**Product**
A small electric flying wing: a tailless model-size aircraft, flown by radio through live video.

**Who needs it**
A national training agency buys by tender for technical colleges and volunteer rescue groups. Their pilots learn video flying and take short aerial films. Groups own different cameras and have no workshop.

**Volume**
- 3,000 aircraft a year

**Goals and limits**
- Stored fully assembled in a crate: span up to 1150 mm, length up to 420 mm
- Flying mass up to 1 kg, including camera and any balance weight
- 20 minutes in the air on one pack
- 70 km/h in level flight
- Live picture at 1 km
- One person launches it by hand; it lands on short grass and is ready to fly again
- Survives a pull-up with 20 N upward on each wing, 250 mm from the centreline
- A landing that stops it at 10 g must not drive the battery into the cameras
- Propeller, motor and servos replaceable with hand tools

**Must fit**
- The agency's battery packs: 11.1 V, 3600 mAh, 104 x 44 x 27 mm, 280 g. Some groups hold packs of 140 x 45 x 26 mm and would like to use them
- Motor power: 220 W
- Action cameras with a case up to 60 x 42 mm, 21 to 30 mm deep, 75 to 130 g. Front display and mode button, 32 mm beside the lens, and the top shutter must stay usable in place
- A clear forward view for this camera and for the pilot's own
- 2.4 GHz hand transmitters and 5.8 GHz video goggles

**Environment and safety**
- Dry weather, 0 to 35 °C
- Loss of the radio link closes the throttle

**Maker**
- A foam moulder with a laser cutter
- Cannot mould foam thinner than 3 mm
- Assembly is by hand, without alignment fixtures

# The design

**What the brief loads**

I budget 870 g, or 8.5 N. The wing has about 0.21 m² including the part across the body. With a lift coefficient of 0.8 it stalls near 9 m/s, which is within reach of a firm throw. The pull-up puts 40 N on the wings, 4.7 times the weight. The camera may be 75 or 130 g and sits at the very front, so balance must be adjustable.

**Propeller behind, cameras in front**

A propeller in the nose would turn across both lenses and meet the ground first. I put it behind the body, on a thrust line 38 mm above the belly. The blades run about 14 mm behind the body and the wing's trailing edge.

The price is ground clearance. The 203 mm propeller reaches 64 mm below the belly when a blade points down. It clears flat ground only if it stops within about 20 degrees of level. Raising the motor by 64 mm would need a tall pylon and give a strong nose-down push with throttle, so the risk stays until the propeller has blades that fold back when stopped; the crate needs them stored open. The throttle must also stay closed until the aircraft has left the thrower's hand. A launch card for the crate, still to be written, must tell the pilot to keep the transmitter's throttle cut on until then.

**Sweep, winglets and the crate**

The leading edge sweeps 31.3 degrees. At 38 degrees the tips would lie some 80 mm further back and the aircraft would be about 458 mm long, over the limit.

One fin on the motor hump would act only about 130 mm behind the balance point. Winglets act about 185 mm behind it, so the fin would need some 40 per cent more area. I choose winglets. Span over their outer faces is about 1023 mm. The whole aircraft fits the crate, so the wings are glued on and need no field joint.

**Foam shell and wing structure**

Body, nose, hatch, motor cowl, wings, winglets and elevons are bead foam mouldings. At 3,000 a year they pay for tools, and foam takes knocks at low mass. Walls have 1.5 degrees of draft; trailing edges stay 3 mm thick.

One 8 x 7 mm carbon tube, 560 mm long, crosses the body and both wings. Taking the whole load on the tube at the centreline, 20 N x 250 mm = 5 N m, and 5000 / 20.8 mm³ = 240 MPa, modest for carbon. The tube ends about 280 mm out. A 3 x 1 mm glass strip, 400 mm long, stiffens each wing beyond it.

The tube alone would let a wing rotate. A tapered lug on each flank of the body enters a socket in the wing and sets its angle without a fixture.

**Elevons without a thin foam hinge**

A moulded web would be at least 3 mm thick and too stiff for a small servo. Each elevon hangs on two strips of 0.05 mm polyester film, one on top and one folded into the V below. The elevon's front edge is 3 mm deep, and the bevel starts below it. The linkage moves the elevon 42 degrees or so each way from 5 degrees up. Fully down, the edge's foot stands 3 x sin 37° - 1.5 x cos 37° = 0.6 mm ahead of the hinge line and the wing's wall 1.1 mm, so the hinge gap of 2.8 mm leaves 0.5 mm. A gap of 1.5 mm would jam. The servo pulls with 0.12 / 0.019 = 6.3 N; one film alone buckles across the gap at about π² x 4000 MPa x 0.0027 mm⁴ / (2.8 mm)² = 14 N.

At 26 m/s, full pressure on 262 x 27 mm gives 2.9 N. At half the depth that is 0.04 N m. The servo is rated at 0.12 N m; its 19 mm arm and the 21.5 mm horn give 0.136 N m at neutral.

Rods under the wing would be torn off in landings. I run them on top and accept some drag. A screw-lock connector sets each neutral by 5 mm, or 13 degrees, each way.

**Motor and its mount**

The pack and power limit give 220 / 11.1 = 20 A. A 1200 rpm/V motor makes 0.008 N m per ampere, hence 0.16 N m. The speed controller is rated at 30 A. I design for 7 N of thrust. It seats the shaft's shoulder on the rear of two ball bearings, 19 mm apart.

Foam would creep under the motor screws. An aluminium cross carries the motor on a firewall of two 3 mm plywood layers. Two 2 mm plywood cheeks pass the thrust to the carbon tube and the battery plate. Laser cutting suits these flat pieces.

**Making different cameras balance**

I aim to balance 135 mm behind the nose, against an estimated neutral point at 164 mm. The battery slides 20 mm, which moves the balance 280 x 20 / 870 = 6 mm. A nose pocket takes about 60 g of lead, worth 7 to 8 mm forward.

The camera plate has two pairs of grooves, for cases 21 and 30 mm deep. With the deep case the battery keeps 11 mm of slide. The long pack has its own strap slots, but balances only with a heavy camera and lead. At the standard pack's density it would weigh 370 g and bring that load to about 1080 g, over the limit.

**Radio, video and leads**

Receiver and video transmitter sit in opposite wings, 694 mm apart, to limit interference. The transmitter's 3 W go into an 80 x 70 mm aluminium sheet in the wing's underside. At rest that means about 3 / (0.0056 m² x 11 W/m²K) = 49 K above the air. On a hot day this is too warm for foam, so a switch keeps the transmitter off while the aircraft waits. Left on at 35 °C the sheet would reach 84 °C and burn fingers, so a thermal switch glued to it cuts the transmitter's supply at 60 °C. That is still too hot to hold, so the sheet needs a warning mark, not in the model yet. In flight I expect about 3 / (0.0056 m² x 50 W/m²K) = 11 K above the air, or 46 °C; that the switch stays closed there is to be tested.

Leads lie in 11 mm channels under peel-off film, and those that cross a wing root end in plugs in the bay. The battery feeds the speed controller without a fuse, so that no fuse can cut the controls in flight. A short circuit there stays unprotected until the controls have their own regulator and the motor a fuse. The soldered joints of the battery's plug and socket lie only 7.2 mm apart, so each has a shrink sleeve to keep bare metal apart. Only the video supply has a fuse; like the switch, it sits on the power board.

**Assembly and service**

The plywood mount is built on the bench and bonded into the body. Each wing is finished with servo, radio, elevon and winglet. The left one carries the tube, which slides through the body and into the right wing; both are glued on, each on its lug. Motor, cowl, electronics, nose and cameras follow; battery, propeller and hatch come last.

The propeller comes off with one nut. The motor and its cross unscrew and leave through the open tail. Servos lie under film on dabs of hot glue. The hatch holds by a plywood tongue in front and magnets behind.

**Check against the brief**

- Span and length: met, about 1023 and 376 mm against 1150 and 420 mm.
- Mass: to be weighed. The model comes to 872 g, and to at most 987 g with the standard pack, a 130 g camera and all the lead, without the folding blades. This needs foam of about 40 g per litre, to be weighed on the first mouldings. Foam four times as dense would add some 320 g and break the limit.
- 20 minutes: to be tested. The pack holds 40 Wh; using 80 per cent allows 96 W on average.
- 70 km/h: to be tested. The propeller's pitch gives 93 km/h at 10,000 rpm without slip.
- Picture at 1 km: to be tested.
- Hand launch: to be tested.
- Landing ready to fly again: missed when a blade stops pointing down; it may break.
- Wing load: the tube holds, at 240 MPa against 600 MPa or more for carbon tube; foam and glue to be tested.
- 10 g landing: to be tested. The pack pushes with 27 N if its straps slip; the camera plate then sees about 33 MPa, which plywood bears only with its face grain across the aircraft. Its bending toward the pilot camera's socket, 0.6 mm ahead, is to be worked out, and the window there widened if they touch.
- Cameras: case sizes met, with a pocket of 61 x 43 mm and grooves for 30 mm of depth. The view straight ahead is clear; whether the opening cuts the corners of very wide pictures is to be tested. The controls can be used in place, but the buttons lie over 10 mm deep in holes 9 and 11 mm wide and need a pen; unless the agency agrees to that, the holes must grow. Balance to be tested.
- Battery: standard pack met, 104 mm in a bay at least 109 mm wide wherever the pack can lie; long pack missed on mass, unless the groups' packs weigh less or the airframe is lightened.
- 220 W at 11.1 V: met by the motor's rating, with 20 A against the speed controller's 30 A.
- Hand-tool service: met for propeller, motor and servos.
- Radio bands: met, at 2.4 and 5.8 GHz; the protocol of the groups' transmitters is to be asked. Throttle closing on lost link: provided by the receiver, to be tested on each aircraft.
- Dry weather, 0 to 35 °C: to be tested. Standing with video on is a weak spot in any air above about 60 - 49 = 11 °C, and most of all at 35 °C: the thermal switch then cuts the picture until the sheet has cooled. To end this the sheet must grow to 3 / (25 K x 11 W/m²K) = 0.011 m², about double.
- Assembly without fixtures: met for the wings, which the lugs align. Nothing yet sets the elevons' 2.8 mm hinge gap; they need moulded stops.
- No foam under 3 mm: met. Three places set sizes. A lead pocket 31 mm wide would leave 2.5 mm to the action camera's at the nose's seam; at 29.5 mm the pockets' sides lie 19.75 and 15.5 mm from the centreline, and less 1.0 mm of draft the wall is 3.3 mm. A camera plate 129 mm wide would leave 2.9 mm of the body's wall at the foot of its rear groove; at 128.4 mm each side gains 0.3 mm and stays above 3 mm. Each elevon's front edge is 3 mm deep.
- Volume of 3,000 a year: suits moulded foam and laser-cut wood; not costed.

**What keeps this wing on the ground**

The model that follows lacks the folding blades, and they hold up its release. Their hub, pins and stops have to be worked out, and so does what holds them open in the crate. They may add 13 g before the heaviest load passes 1 kg.

design.py (build123d, millimetres) builds the pieces and their assembly, and ends with product, the parts list, where each made piece names the folder of its shop programs. Its other words: bodies: what moves as one, the first standing still; joins: how the copies of a body hold; joints: a tree, each at 0 in the pose drawn; loops: pins that close a linkage; cables: drawn only; order: each copy with the way it comes from, and how far; show: about six seconds of the product at work; flexes: a piece that bends as the hinge; in_place: wound, tied or threaded where it sits; yearly: how many are made in a year; spec: the ratings, loads, sizes and flows of such a product; turn: leaves its place by turning; drives: what moves each axis; tools: tool points with their payload; balances: it walks, flies, swims or balances. Part 1 of 3:

FILE: design.py
"""FPV flying wing. x runs along the span (left wing at +x), y aft from the nose face, z up from the belly."""
import functools
import math
from bisect import bisect
from itertools import accumulate

from build123d import *


def tan(degrees):
    return math.tan(math.radians(degrees))


DRAFT = 1.5  # all foam walls
GLUE = 0.1  # bond line and play of glued parts
GRIP = 0.04
LOW = (Align.CENTER, Align.CENTER, Align.MIN)
HIGH = (Align.CENTER, Align.CENTER, Align.MAX)
SIDES = (1, -1)  # left, right

# ---- fuselage skin
HALF_WIDTH, TAPER = 70, 5  # at the nose seam; the flanks close in toward the tail
SEAM_Y, SEAM_LEAN = 28, 2
SEAT_Z = 31  # hatch and cowl lie on the body at this height
COWL_Y, COWL_LEAN, COWL_TONGUE_R, COWL_TONGUE_Y, COWL_BLEND = 243, 8, 23, 249, 3
TAIL_Y, TAIL_Z = 328, 23
HATCH_GAP, COWL_WALL = 0.4, 7
FULLNESS = 3.7  # of the deck's section: 2 is an ellipse
DECK = [(24, 65), (75, 66), (126, 65), (177, 61), (228, 55), (279, 46), (330, 34)]  # y, crown
DECK_BASE = (30, 21)  # where the section springs from, at the seam and at the tail
BELLY = [(24, 1, 14), (75, 0, 12), (126, 0, 12), (177, 0, 12), (228, 2, 12), (279, 6, 11), (330, 12, 9)]  # y, keel, chine radius
HUMP = [(226, 20, 53.5), (246, 27, 57), (266, 31, 60), (286, 33, 62.5), (306, 35, 64.5), (319, 35.5, 65.5), (326, 35, 65), (330, 33.5, 63)]  # y, half width, crown
HUMP_BASE, HUMP_FULLNESS = 20, 4
NOSE = [(0, 54, 10, 54, 9), (1, 59.5, 6.5, 57, 10), (3, 63.5, 4.3, 59.5, 11), (7, 66.8, 2.5, 61.5, 12), (13, 68.7, 1.7, 63.3, 13), (20, 69.4, 1.3, 64.5, 14), (SEAM_Y, HALF_WIDTH, 1, 65.2, 14)]  # y, half width, keel, crown, chine radius
FACE_LEAN = 8
ROOT_TOE = 3  # ahead of the seam the wing root follows the nose inward

# ---- nose openings and cameras
LENS_Z = 36
LENS_MOUTH, LENS_THROAT = 35, 25
CONTROLS_X = -32  # the action camera's display, mode button and shutter lie in one plane
WINDOW, WINDOW_Z = (17, 19), 39
MODE_D, MODE_Z = 11, 20
SHUTTER, SHUTTER_Y = (9, 14), 18
PILOT_X, PILOT_HOLE = 34.5, 19
ACTION, ACTION_LENS, ACTION_LENS_INSET = (59, 21, 41), (23, 6), (14.5, 15.5)
ACTION_POCKET, ACTION_DEEP = (61, 43), 30  # takes cases up to 60 x 42 and this deep
CAMERA_Y = 11  # front of both cases
PILOT, PILOT_LENS = (26, 18, 26), (18, 10)  # 26 mm FPV camera with an M12 lens
PAD, PAD_SQUEEZE = (50, 30, 4), 1
PILOT_SOCKET, PILOT_SOCKET_X, PILOT_SOCKET_Z = (9, 6, 5.4), 43, 27  # on the camera's back, open downward
LEAD_NOTCH, LEAD_X = (10, 8), 52.5  # its lead passes under the camera plate and runs along the bay's wall
TRIM_POCKET, TRIM_Y = (29.5, 8), 7  # under the pilot camera, for up to 60 g of lead trim weights
SPIGOT = (7, 12, 5.5)  # two locate the nose in the corners of the bay: width, height, length

# ---- hatch
VENT, VENT_X, VENT_Y, VENT_PITCH, VENTS = (27, 6), -27, 47, 13.7, 4
HATCH_SIDE, HATCH_ROOF, HATCH_END = 8, 8, 219
REBATE, REBATE_END = (2, 4.5), 150  # along its lower edges, behind the wing roots: depth, height
FINGER, FINGER_Y = (8, 16, 9), 230  # notch in the right flank of its solid rear end: depth, length, height
RIB, RIB_Y, RIB_Z = (5, 40), 150, (27, 52)  # locating ribs
TONGUE, TONGUE_Y, TONGUE_Z, TONGUE_SWING = (22, 30), 36, 56.5, 2
MAGNET, MAGNET_AT = (6, 2), (36, 234)

# ---- bay and plywood
BAY_WALL, BAY_END, FLOOR_Z = 8, 226, 8.5
TAIL_POCKET, TAIL_POCKET_AT, TAIL_POCKET_Z = (13, 62), (33.5, 280), 16
THIN_PLY, THICK_PLY, TAB_PLAY = 2, 3, 0.3
PLATE = [(52, 30), (49, 152), (26, 178), (26, 218)]  # half width, y
PLATE_WINDOWS = [((26, 36), (0, 61)), ((10, 24), (40.5, 65)), ((10, 24), (-40.5, 65)), ((34, 16), (-19.5, 120)), ((30, 16), (-19.5, 142)), ((38, 36), (0, 174)), ((24, 14), (0, 205))]  # size, place
PLATE_Z = FLOOR_Z + THIN_PLY
BULKHEAD_Y = CAMERA_Y + ACTION[1] + PAD[2] - PAD_SQUEEZE
BULKHEAD_GROOVES = (BULKHEAD_Y, BULKHEAD_Y + ACTION_DEEP - ACTION[1])  # a camera between the two depths takes a second pad
BULKHEAD_HALF, BULKHEAD_TOP = 64.2, 46
DUCT_HALF, DUCT_Z, DUCT_ROOF = 21, 17, 57
RAMP_Y = (220, 296)
CHEEK_Y, CHEEK_TAB, CHEEK_TAB_Y = (194, 311), 12, 206
FIREWALL_Y, FIREWALL_TAB, FIREWALL_CORNER = 305, 14, 7  # its rear face
BATTERY, BATTERY_Y = (104, 44, 27), 62  # 3S 3600 mAh, across the bay in its foremost place
BATTERY_SLIDE, BATTERY_LEADS = 20, (-42, 31)  # its leads leave near one end: x, z
LONG_PACK_X, LONG_PACK_W, LONG_STRAPS = -19.5, 45, (95, 140)  # a pack of up to 140 x 45 x 26 lies lengthwise on the right
BALANCE_PLUG, BALANCE_AT = (12.4, 7.8, 4.2), (-43, 90, 18)  # JST XH, 4 pins
STRAP_X, STRAP_W, STRAP_T, STRAP_SLOT = 26, 16, 1.2, (18, 3)
STRAP_REACH = BATTERY[1] / 2 + 1.4  # from the middle of the pack to its strap slots
BATTERY_PLACES = (*(BATTERY_Y + y - BULKHEAD_Y for y in BULKHEAD_GROOVES), BATTERY_Y + BATTERY_SLIDE)  # behind each place of the camera plate, and rearmost
STRAP_GROOVE, STRAP_RAMP = 2.5, 4  # under the plate; its ends slope up, so that a new strap finds the far slot
BOARD, BOARD_AT, BOARD_CORNER, BOARD_PAD = (17, 42, 1.6), (41.5, 127), 2, (15, 40, 3)
BOARD_Z = PLATE_Z + BOARD_PAD[2]
XT60, XT60_AT, XT60_PITCH, XT60_GRIP = (15.6, 8.1, 16), (19.5, 129, 43), 7.2, 8  # Amass XT60, on the speed controller's leads
SHRINK = (6.8, 6)  # sleeves over its four soldered joints: diameter, length
JST, JST_AT = (7.9, 4.5, 6), {"camera": (0, 10.6), "video": (0, 17)}  # JST PH, 3 pins
SUPPLY_W, SUPPLY_AT = 5.9, (-4, -5.4)  # JST PH, 2 pins
VIDEO_SWITCH, VIDEO_SWITCH_AT = (8.6, 4.4, 4.7), (-3, -15)
VIDEO_FUSE, VIDEO_FUSE_AT = (3.2, 1.6, 0.7), (4, -6)
ESC, ESC_X, ESC_Y, ESC_PAD = (25, 44, 9), 19.5, 132, (22, 30, 2)
BULLET, BULLET_AT, BULLET_PITCH, BULLET_TURN = (5, 22), (13, 179, 15), 6, 15  # in the open bay, ahead of the spar
TEE_NUT, TEE_NUT_HOLE = (10, 0.8, 4.2, 5), 4.5  # M3 blind nut: flange, its thickness, barrel, its length; without the prongs that bite into the wood

# ---- wing
ROOT_X, KINK_X, TIP_X = 38, 137, 474
TIP_LE, TIP_TE, ROOT_TE = 257, 352, 329
LE_SWEEP, TE_SWEEP, DIHEDRAL = 31.3, 5, 0.7
CHORD_Z = 21  # the chord plane on the centreline
CAMBER = {ROOT_X: 51, KINK_X: 42, TIP_X: 16}  # swell of the upper surface behind the leading edge
TE_TOP, TE_BOTTOM = 2, 1
LAND, LAND_SLOPE = 40, 0.06  # the flat of the upper surface ahead of the trailing edge
REFLEX = 5  # the section turns up at the hinge line; this runs out toward root and tip
FLAT_FROM, FLAT_SLOPE = 0.14, 0.033  # the underside is flat from this part of the chord
TOOL_LINES, TOOL_LINE = [(139, 195, 250), (177, 85, 284), (202, 182, 213), (264, 185, 224), (392, 243, 299)], (0.8, 0.3)  # x, from y, to y; width, depth
ANTENNA_AT, ANTENNA_HOLE = (347, 216), 10
SPAR, SPAR_Y, SPAR_Z = (8, 7, 560), 206, 24
SPAR_END = SPAR[2] / 2 + 1  # it stops against the end of the left wing's groove
KEY, KEY_Y, KEY_TAPER = (12, 36, 7), 75, 10  # lug on each flank that sets the wing's incidence: reach, length and height at its tip
CHANNEL_Y, CHANNEL_W, CHANNEL_Z, CHANNEL_ROOF = 220, 11, 23, 26  # open from below, and wide enough for the plugs
BRANCH_X, BRANCH_W = 203, 8  # from the servo to the channel
SERVO_PLUG, SERVO_PLUG_PITCH, RECEIVER_GRIP = (14, 2.4, 7.8), 2.54, 4  # three pins at 2.54 mm
EXTENSION, EXTENSION_GRIP = (18, 4, 10), 9  # socket of a servo extension lead
EXTENSION_AT = {"servo": (-2, 189, 26), "throttle": (-2, 182, 26)}  # their mouths; they hang in their leads in the bay
LEAD_CROSSING = (-28, 191, 34)  # the throttle lead passes over the left servo's, on its way to the receiver's third channel
RADIO_BAY, RADIO_BAY_AT, RADIO_Z = (58, 36), (331, 228), 29.8  # with room for the plugs and the spare length of the leads
RADIO, RADIO_AT = (24, 33, 8.5), (347, 228)  # receiver and video transmitter
AERIAL, AERIAL_GROOVE, AERIAL_Z, AERIAL_AT = (1.1, 31), (3, 36), 24.5, (6, 12)  # the receiver's two quarter-wave aerials
STRIP, STRIP_AT, STRIP_SWEEP = (400, 1, 3), (86, 47), 29.2
FILM = 0.1  # peel-off covers on the underside
WING_COVER, WING_COVER_AT = (228, 38), (171, 214)  # over spar and channel
SERVO_COVER, SERVO_COVER_AT = (56, 48), (216, 170.5)
BAY_COVER, BAY_COVER_AT, SPREADER_T = (80, 70), (325.5, 239), 0.4  # film on the right, the transmitter's heat spreader on the left
VIDEO_HOLES, VIDEO_HOLES_Y, VIDEO_TAPPED = 16, 5.5, 5  # the transmitter's 16 x 16 pattern of M2 holes
THERMAL, THERMAL_AT, THERMAL_PITCH = (15, 6.5, 3.6), (324.5, 236), 3  # thermal switch on the heat spreader, with both leads at its inner end

# ---- winglet
FOOT_FLAT, FOOT_R, CANT = 6, 23, 7
WINGLET_LE, WINGLET_TE = 40, 12.3  # sweep along its length
WINGLET = [(0, 0, 1), (10, -2.5, 0.94), (20, -3.5, 0.87), (30, -2.5, 0.8), (41, -1, 0.74), (52, 0, 0.68), (63, 0, 0.63), (74, 0, 0.58), (84, 0.5, 0.54), (90, 2, 0.51), (93, 6.5, 0.48), (95, 16, 0.46)]  # length, set-back of the leading edge, thickness
TENON, TENON_Y, TENON_Z = (16, 24), 285, (-3.7, 1.3)
WINGLET_PULL = 45

# ---- elevon and linkage
ELEVON_X, ELEVON_CHORD, ELEVON_GAP, HINGE_GAP = (KINK_X, 401), 27, 1.5, 2.8  # gaps at the elevon's ends and along its hinge
BEVEL, BEVEL_LAND = 46, 3
# The shop moulds no foam under 3 mm, so each elevon hangs on film above and below in place of a web of foam
TAPE, TAPE_LAP, TAPE_FOLD = (256, 19, 0.05), 4, 0.6
# The linkage lies on top, where landings can't reach it
HORN_X, HORN_R, HORN_T, HORN_EYE = 220, 21.5, 2, 3
TANG, HORN_FOOT = (10, 16), (16, 10, 24, 1.2)  # behind the hinge: from, to; foot: width, from, to, thickness
SLOT = (8, 35)
SERVO_AT, SERVO_RANGE = (-128, -1.5), 50  # output axis ahead of and below the hinge; the radio's end points
SERVO, SERVO_AXIS, SERVO_CAP, SERVO_LUGS = (22.5, 23, 12), 6, 4, (2.5, 32, 16)  # 9 g servo; lugs: thickness, length, height
SPLINE, ARM_R, ARM_T, ARM_HUB = 4.8, 19, 1.6, (7, 3)
SERVO_TOP = -ARM_HUB[1] - 0.4 - SERVO_CAP
WIRE, WIRE_BEND, WIRE_OFFSET, WIRE_TAIL, WIRE_HOLE = 1.6, 2, 3.1, 5, 1.7
ROD_LENGTH = math.hypot(SERVO_AT[0], HORN_R - SERVO_AT[1] - ARM_R)
ROD_SLOPE = math.degrees(math.asin((HORN_R - SERVO_AT[1] - ARM_R) / ROD_LENGTH))
ROD_SPARE = 8  # beyond the screw-lock connector, which sets the elevon's neutral by 5 mm or 13 degrees each way
CONNECTOR, CONNECTOR_PIN, CONNECTOR_STUD, HORN_HOLE = (5, 6.3), (2.5, 2.2), (2, 2.6), 2.7  # barrel, pin in the horn, M2 stud: diameter, length
LOCK_SCREW = (3, 4)

# ---- motor and propeller
THRUST_Z, BLADE_ANGLE = 38, 21
CROSS_T, CROSS_PCD, CROSS_ARM, CROSS_HUB, CROSS_BORE = 3, 34, 9, 20, 7
CLEAR_M3, COUNTERSINK_M3 = 3.4, 6.8
MOTOR_D, MOTOR_L, MOTOR_BASE, MOTOR_CAP, MOTOR_SHAFT = 28, 30, 4, 4, 3.175  # 2214 outrunner
MOTOR_HOLES = [(8, 45), (9.5, 135), (8, 225), (9.5, 315)]  # M3 at 16 and 19 mm: radius, angle
STATOR_D, STATOR_Z, SLOTS, POLES = 22, (8, 22), 12, 14
BEARING, BEARING_Z = (7.94, 3.57), (0.5, 19.5)  # R2-5ZZ
FLANGE, ADAPTER_PCD, COUNTERBORE, CLEAR_M2 = (19, 5), 13, (4.2, 2.3), 2.4
STEM, STEM_PLAIN, STEM_PITCH, PILOT_BORE = (5, 16), 6, 0.8, (3.2, 3)
FLANGE_EDGE, STEM_EDGE = 0.3, 0.6
HUB = (12, 8)
BLADE = [(4, 8, 22, 4), (16, 11, 33, 3.4), (28, 14.5, 37, 2.8), (40, 16.5, 31, 2.4), (52, 16, 25, 2.1), (64, 14, 21, 1.8), (76, 11, 18, 1.5), (89, 7.5, 15, 1.2), (101.6, 3, 13, 1)]  # 8 x 6 inch: radius, chord, angle, thickness
BLADE_EDGE = 0.9
MOTOR_Y = FIREWALL_Y + CROSS_T
ADAPTER_Y = MOTOR_Y + MOTOR_L
PROPELLER_Y = ADAPTER_Y + FLANGE[1]

# ---- video antenna
CAP, CAP_RISE = (32, 19, 13), 36  # rim, top, height; its rim above the nut
COAX, SLEEVE, SMA = 4, (5.5, 10), (6.35, 8, 5)  # SMA 1/4-36: thread, nut, its height
JACK = 11  # a long jack lifts the antenna's nut just out of its hole, so that it is undone from above


# ================================================================ lines of the aircraft
def flank(y, z=SEAT_Z):
    return HALF_WIDTH - (y - SEAM_Y) * tan(TAPER) - (SEAT_Z - z) * tan(DRAFT)


def seam_y(z):
    return SEAM_Y + (z - SEAT_Z) * tan(SEAM_LEAN)


def tail_y(z):
    return TAIL_Y - abs(z - TAIL_Z) * tan(DRAFT)


def leading(x):
    return TIP_LE - (TIP_X - x) * tan(LE_SWEEP)


def trailing(x):
    return TIP_TE - (TIP_X - x) * tan(TE_SWEEP)


def chord_z(x):
    return CHORD_Z + x * tan(DIHEDRAL)


def land(x, y):
    return Vector(x, y, chord_z(x) + TE_TOP + LAND_SLOPE * (trailing(x) - y))


def underside(x, y):
    return Vector(x, y, chord_z(x) - TE_BOTTOM - FLAT_SLOPE * (trailing(x) - y))


def hinge(x):
    return land(x, trailing(x) - ELEVON_CHORD)


def handed(side, v):
    return Vector(side * v.X, v.Y, v.Z)


def frame(side, origin, along, up):
    """A place on the left wing, or its image on the right; x points to the left in both."""
    along = along.normalized()
    return Plane(handed(side, origin), handed(side, along) * side, handed(side, up - along * up.dot(along))).location


HINGE_LINE = hinge(TIP_X) - hinge(KINK_X)
LAND_NORMAL = HINGE_LINE.cross(land(0, 1) - land(0, 0))
UNDER_NORMAL = HINGE_LINE.cross(underside(0, 1) - underside(0, 0))
UP = Vector(0, 0, 1)
LINK = {s: frame(s, hinge(HORN_X), HINGE_LINE, UP) for s in SIDES}  # servo arm, rod and horn move in its y-z plane
ON_LAND = {s: frame(s, hinge(HORN_X), HINGE_LINE, LAND_NORMAL) for s in SIDES}
ELEVON = {s: ON_LAND[s] * Rot(REFLEX, 0, 0) for s in SIDES}
WINGLET_AT = {s: Pos(s * TIP_X, TIP_LE, chord_z(TIP_X)) * Rot(0, -s * WINGLET_PULL, 0) for s in SIDES}
STRIP_LINE = underside(1, tan(STRIP_SWEEP)) - underside(0, 0)
STRIP_ON = {s: frame(s, underside(*STRIP_AT) + UP, STRIP_LINE, UP) for s in SIDES}


def under(side, at):
    """A place on the flat underside of a wing."""
    return frame(side, underside(*at), underside(1, 0) - underside(0, 0), UNDER_NORMAL)


def on_thrust_line(y, turn=0):
    return Plane((0, y, THRUST_Z), (1, 0, 0), (0, 1, 0)).location * Rot(0, 0, turn)


def across(points, half=100):
    """A side view (y, z) drawn out across the aircraft."""
    return Solid.extrude(Face(Wire.make_polygon([(-half, y, z) for y, z in points])), (2 * half, 0, 0))


def pocket(size, at, z0, z1, radius=2, turn=0):
    """A drafted room with round corners: its size holds at z0, and it opens toward z1."""
    with BuildPart() as room:
        for z in (z0, z1):
            grow = abs(z - z0) * tan(DRAFT)
            with BuildSketch(Plane.XY.offset(z)), Locations(at):
                if radius:
                    RectangleRounded(size[0] + 2 * grow, size[1] + 2 * grow, radius + grow, rotation=turn)
                else:
                    Rectangle(size[0] + 2 * grow, size[1] + 2 * grow, rotation=turn)
        loft(ruled=True)
    return room.part


def round_pocket(d, at, z0, z1):
    return Solid.make_cone(d / 2, d / 2 + abs(z1 - z0) * tan(DRAFT), abs(z1 - z0), Plane((*at, z0), z_dir=(0, 0, z1 - z0)))


# ================================================================ fuselage skin
def arch(place, half, base, crown, power):
    """The upper half of a section, from left to right; place gives the point for (x, z)."""
    high, turns = crown - base, [k * math.pi / 400 for k in range(401)]
    lean = high * tan(DRAFT)
    rise = [math.sin(t) ** (2 / power) if 0 < k < 400 else 0 for k, t in enumerate(turns)]
    fine = [place((half - lean * r) * math.copysign(abs(math.cos(t)) ** (2 / power), math.cos(t)), base + high * r) for t, r in zip(turns, rise)]
    run = [0, *accumulate((b - a).length for a, b in zip(fine, fine[1:]))]
    spots = [(bisect(run, s := run[-1] * k / 16) - 1, s) for k in range(1, 16)]
    points = [fine[0], *(fine[i] + (fine[i + 1] - fine[i]) * ((s - run[i]) / (run[i + 1] - run[i])) for i, s in spots), fine[-1]]
    ways = [(place(half - lean, crown) - fine[0]), (fine[-1] - place(lean - half, crown))]
    return Edge.make_spline(points, [w.normalized() * (run[-1] / 16) for w in ways], parameters=list(range(17)), scale=False)


def trough(place, half, rim, keel, radius):
    """The lower half of a section, from right to left: flat flanks, round chines, a flat belly."""
    centre = half - (rim - keel - radius) * tan(DRAFT) - radius / math.cos(math.radians(DRAFT))
    chine = lambda s, a: place(s * (centre + radius * math.cos(math.radians(a))), keel + radius - radius * math.sin(math.radians(a)))
    return [Edge.make_line(place(-half, rim), chine(-1, DRAFT)), Edge.make_three_point_arc(chine(-1, DRAFT), chine(-1, 45), chine(-1, 90)), Edge.make_line(chine(-1, 90), chine(1, 90)),
            Edge.make_three_point_arc(chine(1, 90), chine(1, 45), chine(1, DRAFT)), Edge.make_line(chine(1, DRAFT), place(half, rim))]


def station(y, lean=0, pivot=LENS_Z):
    return lambda x, z: Vector(x, y + (z - pivot) * tan(lean), z)


def vault(rows, power):
    """A solid with a flat base through rows of y, half width, base, crown."""
    return Solid.make_loft([Wire([arch(station(y), half, base, crown, power), Edge.make_line((-half, y, base), (half, y, base))]) for y, half, base, crown in rows])


@functools.cache
def deck(side_wall=0, roof=0):
    base = lambda y: DECK_BASE[0] + (DECK_BASE[1] - DECK_BASE[0]) * (y - SEAM_Y) / (TAIL_Y - SEAM_Y)
    return vault([(y, flank(y) - side_wall, base(y), crown - roof) for y, crown in DECK], FULLNESS)


@functools.cache
def hump(wall=0):
    return vault([(y, half - wall, HUMP_BASE, crown - wall) for y, half, crown in HUMP], HUMP_FULLNESS)


@functools.cache
def hull():
    rim = SEAT_Z + 2
    return Solid.make_loft([Wire([*trough(station(y), flank(y, rim), rim, keel, radius), Edge.make_line((flank(y, rim), y, rim), (-flank(y, rim), y, rim))]) for y, keel, radius in BELLY])


@functools.cache
def nose_skin():
    sections = []
    for y, half, keel, crown, radius in NOSE:
        share = y / SEAM_Y
        place = station(y, FACE_LEAN + (SEAM_LEAN - FACE_LEAN) * share, LENS_Z + (SEAT_Z - LENS_Z) * share)
        sections.append(Wire([arch(place, half, DECK_BASE[0], crown, FULLNESS), *trough(place, half, DECK_BASE[0], keel, radius)]))
    return Solid.make_loft(sections)


def body_limits():
    return across([(seam_y(-5), -5), (tail_y(-5), -5), (TAIL_Y, TAIL_Z), (COWL_Y, SEAT_Z), (SEAM_Y, SEAT_Z)])


def cowl_limits():
    return across([(SEAM_Y, SEAT_Z), (COWL_Y, SEAT_Z), (TAIL_Y, TAIL_Z), (tail_y(80), 80), (SEAM_Y, 80)])


def hatch_limits():
    return across([(SEAM_Y + HATCH_GAP, SEAT_Z), (TAIL_Y, SEAT_Z), (TAIL_Y, 80), (seam_y(80) + HATCH_GAP, 80)])


def cowl_plan(gap=0):
    """What the cowl takes of the deck: a straight seam with a round tongue, leaning so that the hatch swings clear."""
    low = 15
    grow = (SEAT_Z - low) * tan(COWL_LEAN) + gap
    with BuildPart() as plan:
        with BuildSketch(Plane.XY.offset(low)) as outline:
            with Locations((0, COWL_Y - grow)):
                Rectangle(260, 170, align=(Align.CENTER, Align.MIN))
            with Locations((0, COWL_TONGUE_Y)):
                Circle(COWL_TONGUE_R + grow)
            fillet([v for v in outline.vertices() if 1 < abs(v.X) < HALF_WIDTH], COWL_BLEND - gap)
        extrude(amount=75, taper=COWL_LEAN)
    return plan.part


# ================================================================ fuselage pieces
ACTION_X = ACTION_LENS_INSET[0] - ACTION[0] / 2
ACTION_Z = LENS_Z + ACTION_LENS_INSET[1] - ACTION[2] / 2
FORWARD = Plane.XZ  # its z points ahead, its y up


def nose_openings():
    """Lens funnel, display window, mode button and pilot lens holes, drawn out forward."""
    flare = (LENS_MOUTH - LENS_THROAT) / 2 / (CAMERA_Y - 3)
    with BuildPart() as holes:
        with BuildSketch(Plane.YZ):
            Polygon((-8, LENS_Z), (CAMERA_Y + 1, LENS_Z), (CAMERA_Y + 1, LENS_Z + LENS_THROAT / 2 - 0.2), (CAMERA_Y - 3, LENS_Z + LENS_THROAT / 2), (-8, LENS_Z + LENS_MOUTH / 2 + 8 * flare), align=None)
        revolve(axis=Axis((0, 0, LENS_Z), (0, 1, 0)))
        add(FORWARD * pocket(WINDOW, (CONTROLS_X, WINDOW_Z), -CAMERA_Y - 1, 8))
        add(FORWARD * round_pocket(MODE_D, (CONTROLS_X, MODE_Z), -CAMERA_Y - 1, 8))
        add(FORWARD * round_pocket(PILOT_HOLE, (PILOT_X, LENS_Z), -CAMERA_Y - 1, 8))
    return holes.part


def nose_rooms():
    """Pockets for the two cameras, the trim weights and the hatch tongue, drawn out aft."""
    aft = -SEAM_Y - 6
    with BuildPart() as rooms:
        add(FORWARD * pocket(ACTION_POCKET, (ACTION_X, ACTION_Z + (ACTION_POCKET[1] - ACTION[2]) / 2), -CAMERA_Y, aft))
        add(FORWARD * pocket(TRIM_POCKET, (PILOT_X, PLATE_Z + TRIM_POCKET[1] / 2), -TRIM_Y, aft))
        add(FORWARD * pocket((PILOT[0] + GLUE, PILOT[2] + GLUE), (PILOT_X, LENS_Z), -CAMERA_Y, aft))
        add(FORWARD * pocket((TONGUE[0] + 1, THIN_PLY + TONGUE_SWING), (0, TONGUE_Z - (THIN_PLY + TONGUE_SWING) / 2), TONGUE[1] / 2 - TONGUE_Y + 1, aft, 0.5))
    return rooms.part


def shutter_hole():
    return pocket(SHUTTER, (CONTROLS_X, SHUTTER_Y), ACTION_Z + ACTION[2] / 2, 100)


def nose_spigots():
    """They stand on the bay's floor and against its walls, and taper to lead in."""
    width, high, length = SPIGOT
    with BuildPart() as spigots:
        for y in (SEAM_Y - 2, SEAM_Y + length):
            inner, outer, taper = bay_half(SEAM_Y) - width, bay_half(y) - GLUE, (y - SEAM_Y + 1) * tan(DRAFT)
            with BuildSketch(Plane.XZ.offset(-y)), Locations((inner + taper, FLOOR_Z + high / 2)):
                RectangleRounded(outer - inner - taper, high - 2 * taper, 1, align=(Align.MIN, Align.CENTER))
        loft(ruled=True)
        mirror(about=Plane.YZ)
    return spigots.part


@functools.cache
def make_nose():
    with BuildPart() as nose:
        add(nose_skin())
        add(nose_spigots())
        add(nose_rooms(), mode=Mode.SUBTRACT)
        add(nose_openings(), mode=Mode.SUBTRACT)
        add(shutter_hole(), mode=Mode.SUBTRACT)
    return nose.part


def u_notch(y, width, z, z_open, x0, x1):
    """A groove along x whose round end has its centre at z, open toward z_open."""
    way, flare = math.copysign(1, z_open - z), abs(z_open - z) * tan(DRAFT)
    with BuildPart() as groove:
        with BuildSketch(Plane.YZ.offset(x0)):
            with BuildLine():
                ThreePointArc((y - width / 2, z), (y, z - way * width / 2), (y + width / 2, z))
                Polyline((y + width / 2, z), (y + width / 2 + flare, z_open), (y - width / 2 - flare, z_open), (y - width / 2, z))
            make_face()
        extrude(amount=x1 - x0, dir=(1, 0, 0))
    return groove.part


def bay_half(y):
    return flank(y, FLOOR_Z) - BAY_WALL


def strap_groove(span, at, turn=0):
    """Runs under the battery plate between two strap slots that are span apart."""
    with BuildPart() as groove:
        for rise in (0, STRAP_GROOVE + 1):
            with BuildSketch(Plane.XY.offset(FLOOR_Z - STRAP_GROOVE + rise)), Locations(at):
                Rectangle(STRAP_SLOT[0] + 2 * rise * tan(DRAFT), span + STRAP_RAMP * (2 * rise / STRAP_GROOVE - 1), rotation=turn)
        loft(ruled=True)
    return groove.part


def root_key(start, play=0):
    """The left flank's lug from x = start outward; with play, its socket in the wing."""
    reach, length, high = KEY
    tip, sections = flank(KEY_Y) + reach + 5 * play, []
    for x, lean in ((start, 0), (tip, high * tan(DRAFT))):
        grow = (flank(KEY_Y) + reach - x) * tan(KEY_TAPER) + play
        top, low = SEAT_Z + (tip - x) * tan(DRAFT) * bool(play), SEAT_Z - high - grow
        upper, lower = length / 2 + grow, length / 2 + grow - (top - low) * tan(DRAFT)
        sections.append(Wire.make_polygon([(x, KEY_Y - upper, top), (x, KEY_Y + upper, top), (x - lean, KEY_Y + lower, low), (x - lean, KEY_Y - lower, low)]))
    return Solid.make_loft(sections, ruled=True)


@functools.cache
def body_rooms():
    # All that is sunk into the body from above
    top = SEAT_Z + 4
    with BuildPart() as rooms:
        with BuildSketch(Plane.XY.offset(FLOOR_Z)) as bay:
            Polygon((bay_half(20), 20), (bay_half(BAY_END), BAY_END), (-bay_half(BAY_END), BAY_END), (-bay_half(20), 20), align=None)
            fillet(bay.vertices().group_by(Axis.Y)[-1], 4)
        extrude(amount=top - FLOOR_Z, taper=-DRAFT)
        # cooling duct to the tail, with a ramp for its floor
        duct = pocket((2 * (DUCT_HALF + GLUE), 130), (0, RAMP_Y[0] + 55), FLOOR_Z, top, 0)
        add(duct - across([(RAMP_Y[0], 0), (400, 0), (400, DUCT_Z), (RAMP_Y[1], DUCT_Z), (RAMP_Y[0], FLOOR_Z)]))
        add([pocket((2 * BULKHEAD_HALF + 0.4, THIN_PLY + GLUE), (0, y + THIN_PLY / 2), PLATE_Z, top, 0) for y in BULKHEAD_GROOVES])
        add(u_notch(SPAR_Y, SPAR[0] + GLUE, SPAR_Z, top, -HALF_WIDTH, HALF_WIDTH))
        add(u_notch(CHANNEL_Y, CHANNEL_W, CHANNEL_Z - 1, top, -HALF_WIDTH, HALF_WIDTH))
        add([strap_groove(LONG_PACK_W + STRAP_SLOT[1], (LONG_PACK_X, y), 90) for y in LONG_STRAPS])
        for s in SIDES:
            add(pocket(TAIL_POCKET, (s * TAIL_POCKET_AT[0], TAIL_POCKET_AT[1]), TAIL_POCKET_Z, top, 4))
            add(strap_groove(BATTERY[1] + BATTERY_SLIDE + STRAP_SLOT[1], (s * STRAP_X, BATTERY_Y + BATTERY_SLIDE / 2)))
            add(round_pocket(MAGNET[0] + GLUE, (s * MAGNET_AT[0], MAGNET_AT[1]), SEAT_Z - MAGNET[1], top))
    return rooms.part


@functools.cache
def body_skin():
    key = root_key(flank(KEY_Y) - BAY_WALL / 2)
    return (hull() & body_limits()) + [key, mirror(key, Plane.YZ)]


@functools.cache
def make_body():
    with BuildPart() as body:
        add(body_skin())
        add(body_rooms(), mode=Mode.SUBTRACT)
    return body.part


def hatch_ribs():
    # Two ribs that drop inside the bay's walls, and the pad for the tongue
    ribs = [pocket(RIB, (s * (flank(RIB_Y) - BAY_WALL - HATCH_GAP - RIB[0] / 2), RIB_Y), *RIB_Z, turn=s * TAPER) for s in SIDES]
    return [*ribs, pocket(TONGUE, (0, TONGUE_Y), TONGUE_Z, TONGUE_Z + 4)]


@functools.cache
def hatch_room():
    with BuildPart() as room:
        add(deck(HATCH_SIDE, HATCH_ROOF))
        add(across([(0, 10), (HATCH_END + 0.6, 10), (HATCH_END - 1.2, 80), (0, 80)]), mode=Mode.INTERSECT)
        add(hatch_ribs(), mode=Mode.SUBTRACT)
        add([round_pocket(MAGNET[0] + GLUE, (s * MAGNET_AT[0], MAGNET_AT[1]), SEAT_Z + MAGNET[1], SEAT_Z - 1) for s in SIDES])
    return room.part


def hatch_reliefs():
    """Rebates that clear the wing roots as the hatch tilts and slides aft, and the notch that a fingertip lifts it by."""
    deep, high = REBATE
    wide, middle = 20, REBATE_END / 2
    rebates = [pocket((wide, REBATE_END), (s * (flank(middle) - deep + wide / 2), middle), SEAT_Z + high, SEAT_Z - 1, turn=s * TAPER) for s in SIDES]
    return [*rebates, pocket((wide, FINGER[1]), (FINGER[0] - flank(FINGER_Y) - wide / 2, FINGER_Y), SEAT_Z + FINGER[2], SEAT_Z - 1, 5, -TAPER)]


def vents():
    return [pocket((VENT[0] - 1, VENT[1] - 1), (VENT_X, VENT_Y + k * VENT_PITCH), TONGUE_Z - 6, 70, 1) for k in range(VENTS)]


@functools.cache
def hatch_skin():
    return (deck() & hatch_limits()) - cowl_plan(HATCH_GAP)


@functools.cache
def make_hatch():
    with BuildPart() as hatch:
        add(hatch_skin())
        add(hatch_room(), mode=Mode.SUBTRACT)
        add(hatch_ribs()[:2])
        add(hatch_reliefs(), mode=Mode.SUBTRACT)
        add(vents(), mode=Mode.SUBTRACT)
    return hatch.part


def cowl_room():
    # The upper half of the duct, round the motor mount
    with BuildPart() as room:
        for y, roof in ((COWL_TONGUE_Y + 4, DUCT_ROOF - 10), (RAMP_Y[1] - 4, DUCT_ROOF), (TAIL_Y + 4, DUCT_ROOF)):
            with BuildSketch(Plane.XZ.offset(-y)) as section:
                foot = DUCT_HALF + GLUE + (roof - DUCT_Z) * tan(DRAFT)
                Polygon((-foot, DUCT_Z), (foot, DUCT_Z), (DUCT_HALF + GLUE, roof), (-DUCT_HALF - GLUE, roof), align=None)
                fillet(section.vertices().group_by(Axis.Y)[-1], FIREWALL_CORNER)
        loft(ruled=True)
        add(across([(200, 0), (COWL_TONGUE_Y + 4, 0), (COWL_TONGUE_Y + 10, 60), (200, 60)]), mode=Mode.SUBTRACT)
        span = across([(COWL_Y + 8, 10), (TAIL_Y - 10, 10), (TAIL_Y - 12, 70), (COWL_Y + 16, 70)])
        add([deck(COWL_WALL, COWL_WALL) & span, hump(COWL_WALL) & span])
    return room.part


@functools.cache
def cowl_skin():
    with BuildPart() as skin:
        add(deck())
        add(hump())
        add(cowl_limits(), mode=Mode.INTERSECT)
        add(cowl_plan(), mode=Mode.INTERSECT)
    return skin.part


@functools.cache
def make_motor_cowl():
    with BuildPart() as cowl:
        add(cowl_skin())
        add(cowl_room(), mode=Mode.SUBTRACT)
    return cowl.part


# ================================================================ wing
def surface(swell, length, end, slope, count):
    """Points (aft, height) of a round-nosed curve that ends at this length, height and slope."""
    c = slope * length - 1.5 * end + swell
    b = end - swell - c
    return [(length * t, math.sqrt(t) * (swell + b * t + c * t * t)) for t in ((k / count) ** 2 for k in range(count + 1))]


WING_STATIONS = (ROOT_X, *ELEVON_X, TIP_X)


def reflex(x):
    """How far the trailing edge is lifted at a station."""
    return ELEVON_CHORD * tan(REFLEX) if x in ELEVON_X else 0


def aerofoil(x):
    """The section at x as (aft of the leading edge, height): its curve from the land round the nose to the flat, and the corners behind."""
    chord, tail = trailing(x) - leading(x), (ROOT_TE if x == ROOT_X else trailing(x)) - leading(x)
    swell = CAMBER.get(x) or CAMBER[KINK_X] + (CAMBER[TIP_X] - CAMBER[KINK_X]) * (x - KINK_X) / (TIP_X - KINK_X)
    top, bottom = chord - LAND, chord * FLAT_FROM
    upper = surface(swell, top, TE_TOP + LAND * LAND_SLOPE, -LAND_SLOPE, 8)
    lower = surface(0.9 * swell * math.sqrt(bottom / top), bottom, TE_BOTTOM + (chord - bottom) * FLAT_SLOPE, -FLAT_SLOPE, 4)
    corners = [(chord - ELEVON_CHORD, -TE_BOTTOM - ELEVON_CHORD * FLAT_SLOPE), (tail, reflex(x) - TE_BOTTOM), (tail, reflex(x) + TE_TOP), (chord - ELEVON_CHORD, TE_TOP + ELEVON_CHORD * LAND_SLOPE)]
    return upper[::-1] + [(y, -z) for y, z in lower[1:]], corners


def section_wire(curve, corners):
    rest = [curve[-1], *corners, curve[0]]
    return Wire([Edge.make_spline(curve, parameters=list(range(len(curve)))), *(Edge.make_line(a, b) for a, b in zip(rest, rest[1:]))])


def on_wing(x, points):
    return [Vector(x, leading(x) + y, chord_z(x) + z) for y, z in points]


@functools.cache
def wing_skin():
    return Solid.make_loft([section_wire(*(on_wing(x, part) for part in aerofoil(x))) for x in WING_STATIONS], ruled=True)


@functools.cache
def wing_trims():
    """The fuselage's flank and the elevon's cut-out, both open upward."""
    toe = SEAM_Y * tan(ROOT_TOE)
    root = [(20, -SEAM_Y), (flank(SEAM_Y, 0) - 2 * toe, -SEAM_Y), (flank(SEAM_Y, 0), SEAM_Y), (flank(345, 0), 345), (20, 345)]
    low, gap = chord_z(KINK_X) - 5, HINGE_GAP / 2 - 0.2
    with BuildPart() as trims:
        add(Solid.extrude(Face(Wire.make_polygon([(x, y, 0) for x, y in root])), (60 * tan(DRAFT), 0, 60)))
        with BuildSketch(Plane.XY.offset(low)):
            Polygon(*[(x, hinge(x).Y - gap) for x in ELEVON_X], *[(x, trailing(x) + 6) for x in ELEVON_X[::-1]], align=None)
        extrude(amount=20, taper=-DRAFT)
    return trims.part


def servo_slot():
    return LINK[1] * pocket((SLOT[0] - 1, SLOT[1] - 1), (0, SERVO_AT[0]), 12, -16, 1)


def key_socket():
    return root_key(ROOT_X / 2, GLUE)


@functools.cache
def wing_rooms():
    low, (y, z) = 5, SERVO_AT
    middle = y + SERVO_AXIS - SERVO[1] / 2
    with BuildPart() as rooms:
        add(u_notch(SPAR_Y, SPAR[0] + GLUE, SPAR_Z, low, ROOT_X, SPAR_END))
        add(pocket((RADIO_BAY_AT[0] - ROOT_X, CHANNEL_W), ((RADIO_BAY_AT[0] + ROOT_X) / 2, CHANNEL_Y), CHANNEL_ROOF, low))
        add(pocket((BRANCH_W, 46), (BRANCH_X, CHANNEL_Y - 23), CHANNEL_ROOF + 1, low))
        add(pocket(RADIO_BAY, RADIO_BAY_AT, RADIO_Z, low, 3))
        add(round_pocket(ANTENNA_HOLE - 0.6, ANTENNA_AT, 40, low + 1))
        add(pocket(AERIAL_GROOVE[::-1], (RADIO_AT[0] + (RADIO[0] + AERIAL[1]) / 2, RADIO_AT[1] + AERIAL_AT[1]), AERIAL_Z + 1.5, low + 10, 0))
        add(pocket(AERIAL_GROOVE, (RADIO_AT[0] + AERIAL_AT[0], RADIO_AT[1] + (RADIO[1] + AERIAL[1]) / 2), AERIAL_Z + 1.5, low + 10, 0))
        add(LINK[1] * pocket((SERVO[0] + 2 * GLUE, SERVO[1] + 2 * GLUE), (SERVO_TOP - SERVO[0] / 2, middle), z + SERVO[2] / 2, -18, 0.5))
        add(LINK[1] * pocket((SERVO_LUGS[0] + 2 * GLUE, SERVO_LUGS[1] + 1), (SERVO_TOP - SERVO[0] + SERVO_LUGS[2] + SERVO_LUGS[0] / 2, middle), z + SERVO[2] / 2, -17, 0))
        add(LINK[1] * pocket((SERVO_CAP + 3, 19), (SERVO_TOP + SERVO_CAP / 2, y - 3), z + SERVO[2] / 2, -17, 0))
        add(servo_slot())
        add(STRIP_ON[1] * pocket((STRIP[0] + 1, STRIP[1] + GLUE), (STRIP[0] / 2, 0), STRIP[2], -3, 0))
        add(pocket((2 * TENON[0] + 2 * GLUE, TENON[1] + 2 * GLUE), (TIP_X, TENON_Y), chord_z(TIP_X) + TENON_Z[1], 15))
    return rooms.part


@functools.cache
def tool_lines():
    """The fine chordwise lines that the joints of the tool leave on the upper skin."""
    inner, outer = ([on_wing(x, part) for part in aerofoil(x)] for x in ELEVON_X)
    lines = []
    for x, front, back in TOOL_LINES:
        share = (x - ELEVON_X[0]) / (ELEVON_X[1] - ELEVON_X[0])
        section = Face(section_wire(*([a + (b - a) * share for a, b in zip(*pair)] for pair in zip(inner, outer))))
        crest = (Pos(0, 0, 2) * section - Pos(0, 0, -TOOL_LINE[1]) * section).face()
        lines.append(Solid.extrude(crest, (TOOL_LINE[0], TOOL_LINE[0] * tan(LE_SWEEP) / 2, 0)) & across([(front, 0), (back, 0), (back + 2, 60), (front - 2, 60)], TIP_X))
    return lines


@functools.cache
def make_left_wing():
    with BuildPart() as wing:
        add(wing_skin())
        add(wing_trims(), mode=Mode.SUBTRACT)
        add(wing_rooms(), mode=Mode.SUBTRACT)
        add(key_socket(), mode=Mode.SUBTRACT)
        add(tool_lines(), mode=Mode.SUBTRACT)
    return wing.part


def make_right_wing():
    return mirror(make_left_wing(), Plane.YZ)


def winglet_line(s):
    """The point at length s along the winglet's foot and blade, and its normal, seen from ahead with the wing's tip at the origin."""
    flat = min(s, FOOT_FLAT)
    bend = min((s - flat) / FOOT_R, math.radians(90 - CANT))
    along, normal = Vector(math.cos(bend), 0, math.sin(bend)), Vector(-math.sin(bend), 0, math.cos(bend))
    return Vector(flat, 0, FOOT_R) - normal * FOOT_R + along * (s - flat - bend * FOOT_R), normal


IN_WINGLET_TOOL = Rot(0, WINGLET_PULL, 0)  # the winglet is drawn as it lies in its tool


@functools.cache
def make_left_winglet():
    curve, corners = aerofoil(TIP_X)
    sections = []
    for s, rounding, thin in WINGLET:
        middle, normal = winglet_line(s)
        front, back = s * tan(WINGLET_LE) + rounding, TIP_TE - TIP_LE + s * tan(WINGLET_TE)
        place = lambda y, z: middle + Vector(0, front + y * (back - front) / (TIP_TE - TIP_LE), 0) + normal * z
        rear = [place(corners[0][0], min(corners[0][1] * thin, -TE_BOTTOM - 0.2)), *(place(*c) for c in corners[1:3])]
        sections.append(IN_WINGLET_TOOL * section_wire([place(y, z * thin) for y, z in curve], rear))
    with BuildPart() as winglet:
        add(Solid.make_loft(sections))
        tenon = pocket((2 * TENON[0], TENON[1]), (0, TENON_Y - TIP_LE), *TENON_Z[::-1])
        add(IN_WINGLET_TOOL * tenon.split(Plane.YZ, Keep.BOTTOM))
    return winglet.part


def make_right_winglet():
    return mirror(make_left_winglet(), Plane.YZ)


ELEVON_ENDS = [(x - HORN_X) / math.cos(math.radians(TE_SWEEP)) for x in ELEVON_X]


def elevon_depth(y):
    """The elevon's thickness at y behind the hinge."""
    return TE_TOP + TE_BOTTOM + (ELEVON_CHORD - y) * (LAND_SLOPE + FLAT_SLOPE)


def tang_slot():
    return pocket((HORN_T + GLUE, TANG[1] - TANG[0] + GLUE), (0, sum(TANG) / 2), 0.5, -8, 0)


def elevon_outline():
    """From the hinge down the bevel and round the trailing edge."""
    front = HINGE_GAP / 2
    heel = front + (elevon_depth(5) - BEVEL_LAND) * tan(BEVEL)
    return [(front, 0), (front + 0.1, -BEVEL_LAND), (heel, -elevon_depth(heel)), (ELEVON_CHORD - 0.1, -elevon_depth(ELEVON_CHORD)), (ELEVON_CHORD, 0)]


@functools.cache
def make_left_elevon():
    """The hinge is the x axis, the upper skin lies at z = 0."""
    with BuildPart() as elevon:
        for end, way in zip(ELEVON_ENDS, (1, -1)):
            add(Face(Wire.make_polygon([(end + way * (ELEVON_GAP - z * tan(DRAFT)) + y * tan(TE_SWEEP), y, z) for y, z in elevon_outline()])))
        loft(ruled=True)
        add(tang_slot(), mode=Mode.SUBTRACT)
    return elevon.part


def make_right_elevon():
    return mirror(make_left_elevon(), Plane.YZ)


def on_elevon(y, z):
    return tuple(Vector(y, z).rotate(Axis.Z, REFLEX))[:2]


def make_hinge_tape():
    """Two strips: one flat on top, one folded up into the V between wing and elevon. They touch only along the hinge line."""
    top, land_end, heel = elevon_outline()[:3]
    wall = lambda z: (-top[0] - z * (LAND_SLOPE + tan(DRAFT)), z)
    upper = [(-TAPE[1] / 2, 0), (0, 0), on_elevon(TAPE[1] / 2, 0)]
    lower = [(-TAPE_LAP, -elevon_depth(-TAPE_LAP)), wall(-elevon_depth(0)), wall(-TAPE_FOLD), (0, TAPE[2] * 0.9),
             *(on_elevon(*p) for p in ((top[0], -TAPE_FOLD), land_end, heel, (heel[0] + TAPE_LAP, -elevon_depth(heel[0] + TAPE_LAP))))]
    with BuildPart() as tape:
        with BuildSketch(Plane.YZ):
            for line, side in ((upper, Side.LEFT), (lower, Side.RIGHT)):
                with BuildLine():
                    Polyline(*line)
                    offset(amount=TAPE[2], side=side, kind=Kind.INTERSECTION)
                make_face()
        extrude(amount=TAPE[0] / 2, both=True)
    return tape.part


# ================================================================ plywood, film and sheet
CHEEK_X = DUCT_HALF - THIN_PLY
CROSS_HOLES = [(CROSS_PCD / 2 * math.cos(math.radians(a)), CROSS_PCD / 2 * math.sin(math.radians(a))) for a in range(45, 360, 90)]
VIDEO_SCREWS = [(i * VIDEO_HOLES / 2, VIDEO_HOLES_Y + j * VIDEO_HOLES / 2) for i in SIDES for j in SIDES]
BATTERY_FRONT, BATTERY_BACK = BATTERY_Y - BATTERY[1] / 2, BATTERY_Y + BATTERY[1] / 2


def make_battery_plate():
    with BuildPart() as plate:
        with BuildSketch() as outline:
            Polygon(*[(s * half, y) for s in SIDES for half, y in PLATE[::s]], align=None)
            fillet(outline.vertices(), 3)
            with Locations([(s * STRAP_X, y - STRAP_REACH) for s in SIDES for y in BATTERY_PLACES[:-1]]):  # a pair behind each place of the camera plate
                RectangleRounded(*STRAP_SLOT, 1, mode=Mode.SUBTRACT)
            with Locations([(s * STRAP_X, y + STRAP_REACH) for s in SIDES for y in BATTERY_PLACES]):  # the straps take the first pair behind the pack, and pull it down on the plate
                RectangleRounded(*STRAP_SLOT, 1, mode=Mode.SUBTRACT)
            with Locations([(LONG_PACK_X + s * (LONG_PACK_W + STRAP_SLOT[1]) / 2, y) for s in SIDES for y in LONG_STRAPS]):
                RectangleRounded(*STRAP_SLOT, 1, rotation=90, mode=Mode.SUBTRACT)
            for size, at in PLATE_WINDOWS:
                with Locations(at):
                    RectangleRounded(*size, 4, mode=Mode.SUBTRACT)
            with Locations([(s * (CHEEK_X + THIN_PLY / 2), CHEEK_TAB_Y) for s in SIDES]):
                Rectangle(THIN_PLY + TAB_PLAY, CHEEK_TAB + TAB_PLAY, mode=Mode.SUBTRACT)
        extrude(amount=THIN_PLY)
    return plate.part


def make_camera_plate():
    """Slides down either pair of grooves in the bay's walls and keeps the battery off the cameras."""
    shoulder = BULKHEAD_HALF - 7
    half = [(BULKHEAD_HALF, PLATE_Z), (BULKHEAD_HALF, SEAT_Z - 0.5), (shoulder, SEAT_Z - 0.5), (shoulder - 7, BULKHEAD_TOP)]
    with BuildPart() as plate:
        with BuildSketch() as outline:
            Polygon(*half, *[(-x, z) for x, z in half[::-1]], align=None)
            fillet(outline.vertices().group_by(Axis.Y)[-1], 5)
            with Locations((PILOT_X - 2, LENS_Z - 1)):
                RectangleRounded(24, 16, 4, mode=Mode.SUBTRACT)
            with Locations((ACTION_X, ACTION_Z)):
                RectangleRounded(PAD[0] - 16, PAD[1] - 16, 4, mode=Mode.SUBTRACT)
            with Locations((LEAD_X, PLATE_Z)):
                SlotOverall(2 * LEAD_NOTCH[1], LEAD_NOTCH[0], rotation=90, mode=Mode.SUBTRACT)
        extrude(amount=THIN_PLY)
    return plate.part


def make_hatch_tongue():
    with BuildPart() as tongue:
        with BuildSketch():
            RectangleRounded(*TONGUE, 4)
        extrude(amount=THIN_PLY)
    return tongue.part


def make_cheek():
    """Carries the thrust from the firewall to the spar and the battery plate; drawn in side view."""
    (front, back), low, top = CHEEK_Y, SEAT_Z - 0.5, DUCT_ROOF - 8
    ramp = RAMP_Y[0] + THIN_PLY * (RAMP_Y[1] - RAMP_Y[0]) / (DUCT_Z - FLOOR_Z)
    tab = [CHEEK_TAB_Y + k * CHEEK_TAB / 2 for k in (-1, 1)]
    with BuildPart() as cheek:
        with BuildSketch() as outline:
            Polygon((front, PLATE_Z), (tab[0], PLATE_Z), (tab[0], FLOOR_Z + GLUE), (tab[1], FLOOR_Z + GLUE), (tab[1], PLATE_Z), (ramp, PLATE_Z), (RAMP_Y[1], DUCT_Z), (back, DUCT_Z), (back, top),
                    (RAMP_Y[1] - 4, top), (COWL_TONGUE_Y + 11, low - 1.5), (HATCH_END, low), (SPAR_Y + 6, low + 3), (front, low + 3), align=None)
            fillet([v for v in outline.vertices() if v.Y > low + 1], 4)
            with Locations((SPAR_Y, SPAR_Z)):
                Circle((SPAR[0] + TAB_PLAY) / 2, mode=Mode.SUBTRACT)
            with Locations((FIREWALL_Y - THICK_PLY, THRUST_Z)):
                Rectangle(2 * THICK_PLY + TAB_PLAY, FIREWALL_TAB + TAB_PLAY, mode=Mode.SUBTRACT)
            with Locations((RAMP_Y[1] - 15, THRUST_Z - 10)):
                Circle(7, mode=Mode.SUBTRACT)
            with Locations((BAY_END + 10, SPAR_Z - 3)):
                SlotOverall(32, 8, mode=Mode.SUBTRACT)
        extrude(amount=THIN_PLY)
    return cheek.part

def make_firewall():
    """Two are glued face to face; y points down, the origin lies on the thrust line."""
    below, above = THRUST_Z - DUCT_Z, DUCT_ROOF - 1 - THRUST_Z
    with BuildPart() as wall:
        with BuildSketch():
            with Locations((0, (below - above) / 2)):
                RectangleRounded(2 * CHEEK_X, below + above, 3)
            Rectangle(2 * DUCT_HALF, FIREWALL_TAB)
            Circle(CROSS_BORE / 2 + 1, mode=Mode.SUBTRACT)
            with Locations(CROSS_HOLES):
                Circle(TEE_NUT_HOLE / 2, mode=Mode.SUBTRACT)
            with Locations((0, below), (0, -above)):  # phase wires below, cooling air above
                RectangleRounded(12, 16, 2, mode=Mode.SUBTRACT)
            with Locations([(s * 12.5, 0) for s in SIDES]):
                SlotOverall(10, 6, rotation=90, mode=Mode.SUBTRACT)
        extrude(amount=THICK_PLY)
    return wall.part


def cover(size):
    with BuildPart() as film:
        with BuildSketch():
            RectangleRounded(*size, 6)
        extrude(amount=-FILM)
    return film.part


def make_wing_cover():
    return cover(WING_COVER)


def make_servo_cover():
    return cover(SERVO_COVER)


def make_bay_cover():
    return cover(BAY_COVER)


def make_heat_spreader():
    """Closes the left bay and carries the video transmitter, whose heat it gives to the air under the wing."""
    with BuildPart() as spreader:
        with BuildSketch():
            RectangleRounded(*BAY_COVER, 6)
            with Locations((RADIO_AT[0] - BAY_COVER_AT[0], RADIO_AT[1] - BAY_COVER_AT[1])), Locations(VIDEO_SCREWS):
                Circle(CLEAR_M2 / 2, mode=Mode.SUBTRACT)
        extrude(amount=SPREADER_T)
    return spreader.part


def make_camera_pad():
    with BuildPart() as pad:
        with BuildSketch():
            RectangleRounded(*PAD[:2], 4)
        extrude(amount=PAD[2])
    return pad.part


HORN_EYE_AT = tuple((ELEVON[1].inverse() * LINK[1] * Pos(0, 0, HORN_R)).position)[1:]


def make_horn():
    """In the elevon's frame: a tang through the foam, a foot glued on top, and a blade with its eye over the hinge."""
    width, front, back, thick = HORN_FOOT
    with BuildPart() as horn:
        with BuildSketch(Plane.YZ):
            with Locations(HORN_EYE_AT):
                Circle(HORN_EYE)
            y, z = HORN_EYE_AT
            Polygon((front, 0), (back, 0), (back, thick), (y + HORN_EYE * 0.55, z + HORN_EYE * 0.8), (y - HORN_EYE * 0.8, z - HORN_EYE * 0.5), (front, thick), align=None)
            Polygon((TANG[0], thick), (TANG[0], -elevon_depth(TANG[0])), (TANG[1], -elevon_depth(TANG[1])), (TANG[1], thick), align=None)
            with Locations(HORN_EYE_AT):
                Circle(HORN_HOLE / 2, mode=Mode.SUBTRACT)
        extrude(amount=HORN_T / 2, both=True)
        with Locations((0, (front + back) / 2, 0)):
            Box(width, back - front, thick, align=LOW)
    return horn.part


def make_pushrod():
    """A Z-bend at the origin for the servo arm; the straight end slides through the connector on the horn."""
    with BuildPart() as rod:
        with BuildLine() as path:
            FilletPolyline((-WIRE_OFFSET, -WIRE_TAIL), (-WIRE_OFFSET, 0), (WIRE_OFFSET, 0), (WIRE_OFFSET, ROD_LENGTH + ROD_SPARE), radius=WIRE_BEND)
        with BuildSketch(Plane((-WIRE_OFFSET, -WIRE_TAIL, 0), z_dir=(0, 1, 0))):
            Circle(WIRE / 2)
        sweep(path=path.wire())
    return rod.part


def make_rod_connector():
    """Its pin swivels in the horn about z; the rod passes along y, and the lock screw comes down the barrel onto it."""
    shoulder = CONNECTOR_PIN[1] / 2
    with BuildPart() as connector:
        Cylinder(CONNECTOR_PIN[0] / 2, CONNECTOR_PIN[1])
        with Locations((0, 0, -shoulder)):
            Cylinder(CONNECTOR_STUD[0] / 2, CONNECTOR_STUD[1], align=HIGH)
        with Locations((0, 0, shoulder)):
            Cylinder(CONNECTOR[0] / 2, CONNECTOR[1], align=LOW)
        with Locations((0, 0, WIRE_OFFSET)):
            Cylinder(LOCK_SCREW[0] / 2, CONNECTOR[1], align=LOW, mode=Mode.SUBTRACT)
        with Locations((0, 0, WIRE_OFFSET + (WIRE_HOLE - WIRE) / 2)):
            Cylinder(WIRE_HOLE / 2, 2 * CONNECTOR[0], rotation=(90, 0, 0), mode=Mode.SUBTRACT)
    return connector.part


def make_servo_case():
    """The output lies on the x axis, with the arm's middle plane at x = 0."""
    middle, base = SERVO_AXIS - SERVO[1] / 2, SERVO_TOP - SERVO[0]
    with BuildPart() as case:
        with BuildSketch(Plane.YZ.offset(base)), Locations((middle, 0)):
            RectangleRounded(SERVO[1], SERVO[2], 1)
        extrude(amount=SERVO[0])
        with BuildSketch(Plane.YZ.offset(base + SERVO_LUGS[2])), Locations((middle, 0)):
            RectangleRounded(SERVO_LUGS[1], SERVO[2], 1)
            with GridLocations(SERVO_LUGS[1] - 4, 0, 2, 1):
                Circle(1, mode=Mode.SUBTRACT)
        extrude(amount=SERVO_LUGS[0])
        with BuildSketch(Plane.YZ.offset(SERVO_TOP)):
            Circle(SERVO[2] / 2 - 0.2)
            with Locations((-SERVO_AXIS - 0.5, 0)):
                Circle(2.8)
            Circle((SPLINE + 0.06) / 2, mode=Mode.SUBTRACT)
        extrude(amount=SERVO_CAP)
    return case.part


def make_servo_shaft():
    with BuildPart() as shaft:
        with BuildSketch(Plane.YZ.offset(SERVO_TOP + GLUE)):
            Circle(SPLINE / 2)
        extrude(amount=-SERVO_TOP - GLUE)
        with BuildSketch(Plane.YZ):
            Circle(1)
        extrude(amount=-5, mode=Mode.SUBTRACT)
    return shaft.part


def make_servo_arm():
    with BuildPart() as arm:
        with BuildSketch(Plane.YZ):
            Circle(ARM_HUB[0] / 2)
            with Locations((0, ARM_R)):
                Circle(2.2)
            Polygon((3, 0), (2.2, ARM_R), (-2.2, ARM_R), (-3, 0), align=None)
            with Locations((0, ARM_R)):  # the outer hole is drilled out for the rod
                Circle(WIRE_HOLE / 2, mode=Mode.SUBTRACT)
            with Locations([(0, ARM_R - 2.5 * k) for k in (1, 2, 3)]):
                Circle(0.5, mode=Mode.SUBTRACT)
        extrude(amount=ARM_T / 2, both=True)
        with BuildSketch(Plane.YZ):
            Circle(ARM_HUB[0] / 2)
        extrude(amount=-ARM_HUB[1])
        with BuildSketch(Plane.YZ):  # socket for the 21-tooth spline
            Circle((SPLINE - GRIP) / 2)
        extrude(amount=-ARM_HUB[1], mode=Mode.SUBTRACT)
        with BuildSketch(Plane.YZ):
            Circle(1.1)
        extrude(amount=ARM_T, mode=Mode.SUBTRACT)
    return arm.part


# ================================================================ motor and propeller
def polar(radius, degrees):
    return radius * math.cos(math.radians(degrees)), radius * math.sin(math.radians(degrees))


MOTOR_SCREWS = [polar(*hole) for hole in MOTOR_HOLES]
ADAPTER_SCREWS = [polar(ADAPTER_PCD / 2, a) for a in range(0, 360, 90)]
PHASE_R, PHASE_PITCH = 16.5, 3.6


def make_motor_cross():
    # The motor stands on its upper face; the countersinks lie below
    with BuildPart() as cross:
        with BuildSketch() as outline:
            for turn in (45, -45):
                SlotCenterToCenter(CROSS_PCD, CROSS_ARM, rotation=turn)
            Circle(CROSS_HUB / 2)
            fillet([v for v in outline.vertices() if Vector(v).length < CROSS_HUB / 2 + 0.1], 2)
            Circle(CROSS_BORE / 2, mode=Mode.SUBTRACT)
            with Locations(CROSS_HOLES):
                Circle(CLEAR_M3 / 2, mode=Mode.SUBTRACT)
        extrude(amount=CROSS_T)
        with Locations([Pos(x, y) * Rot(180, 0, 0) for x, y in MOTOR_SCREWS]):
            CounterSinkHole(CLEAR_M3 / 2, COUNTERSINK_M3 / 2, counter_sink_angle=90)
    return cross.part
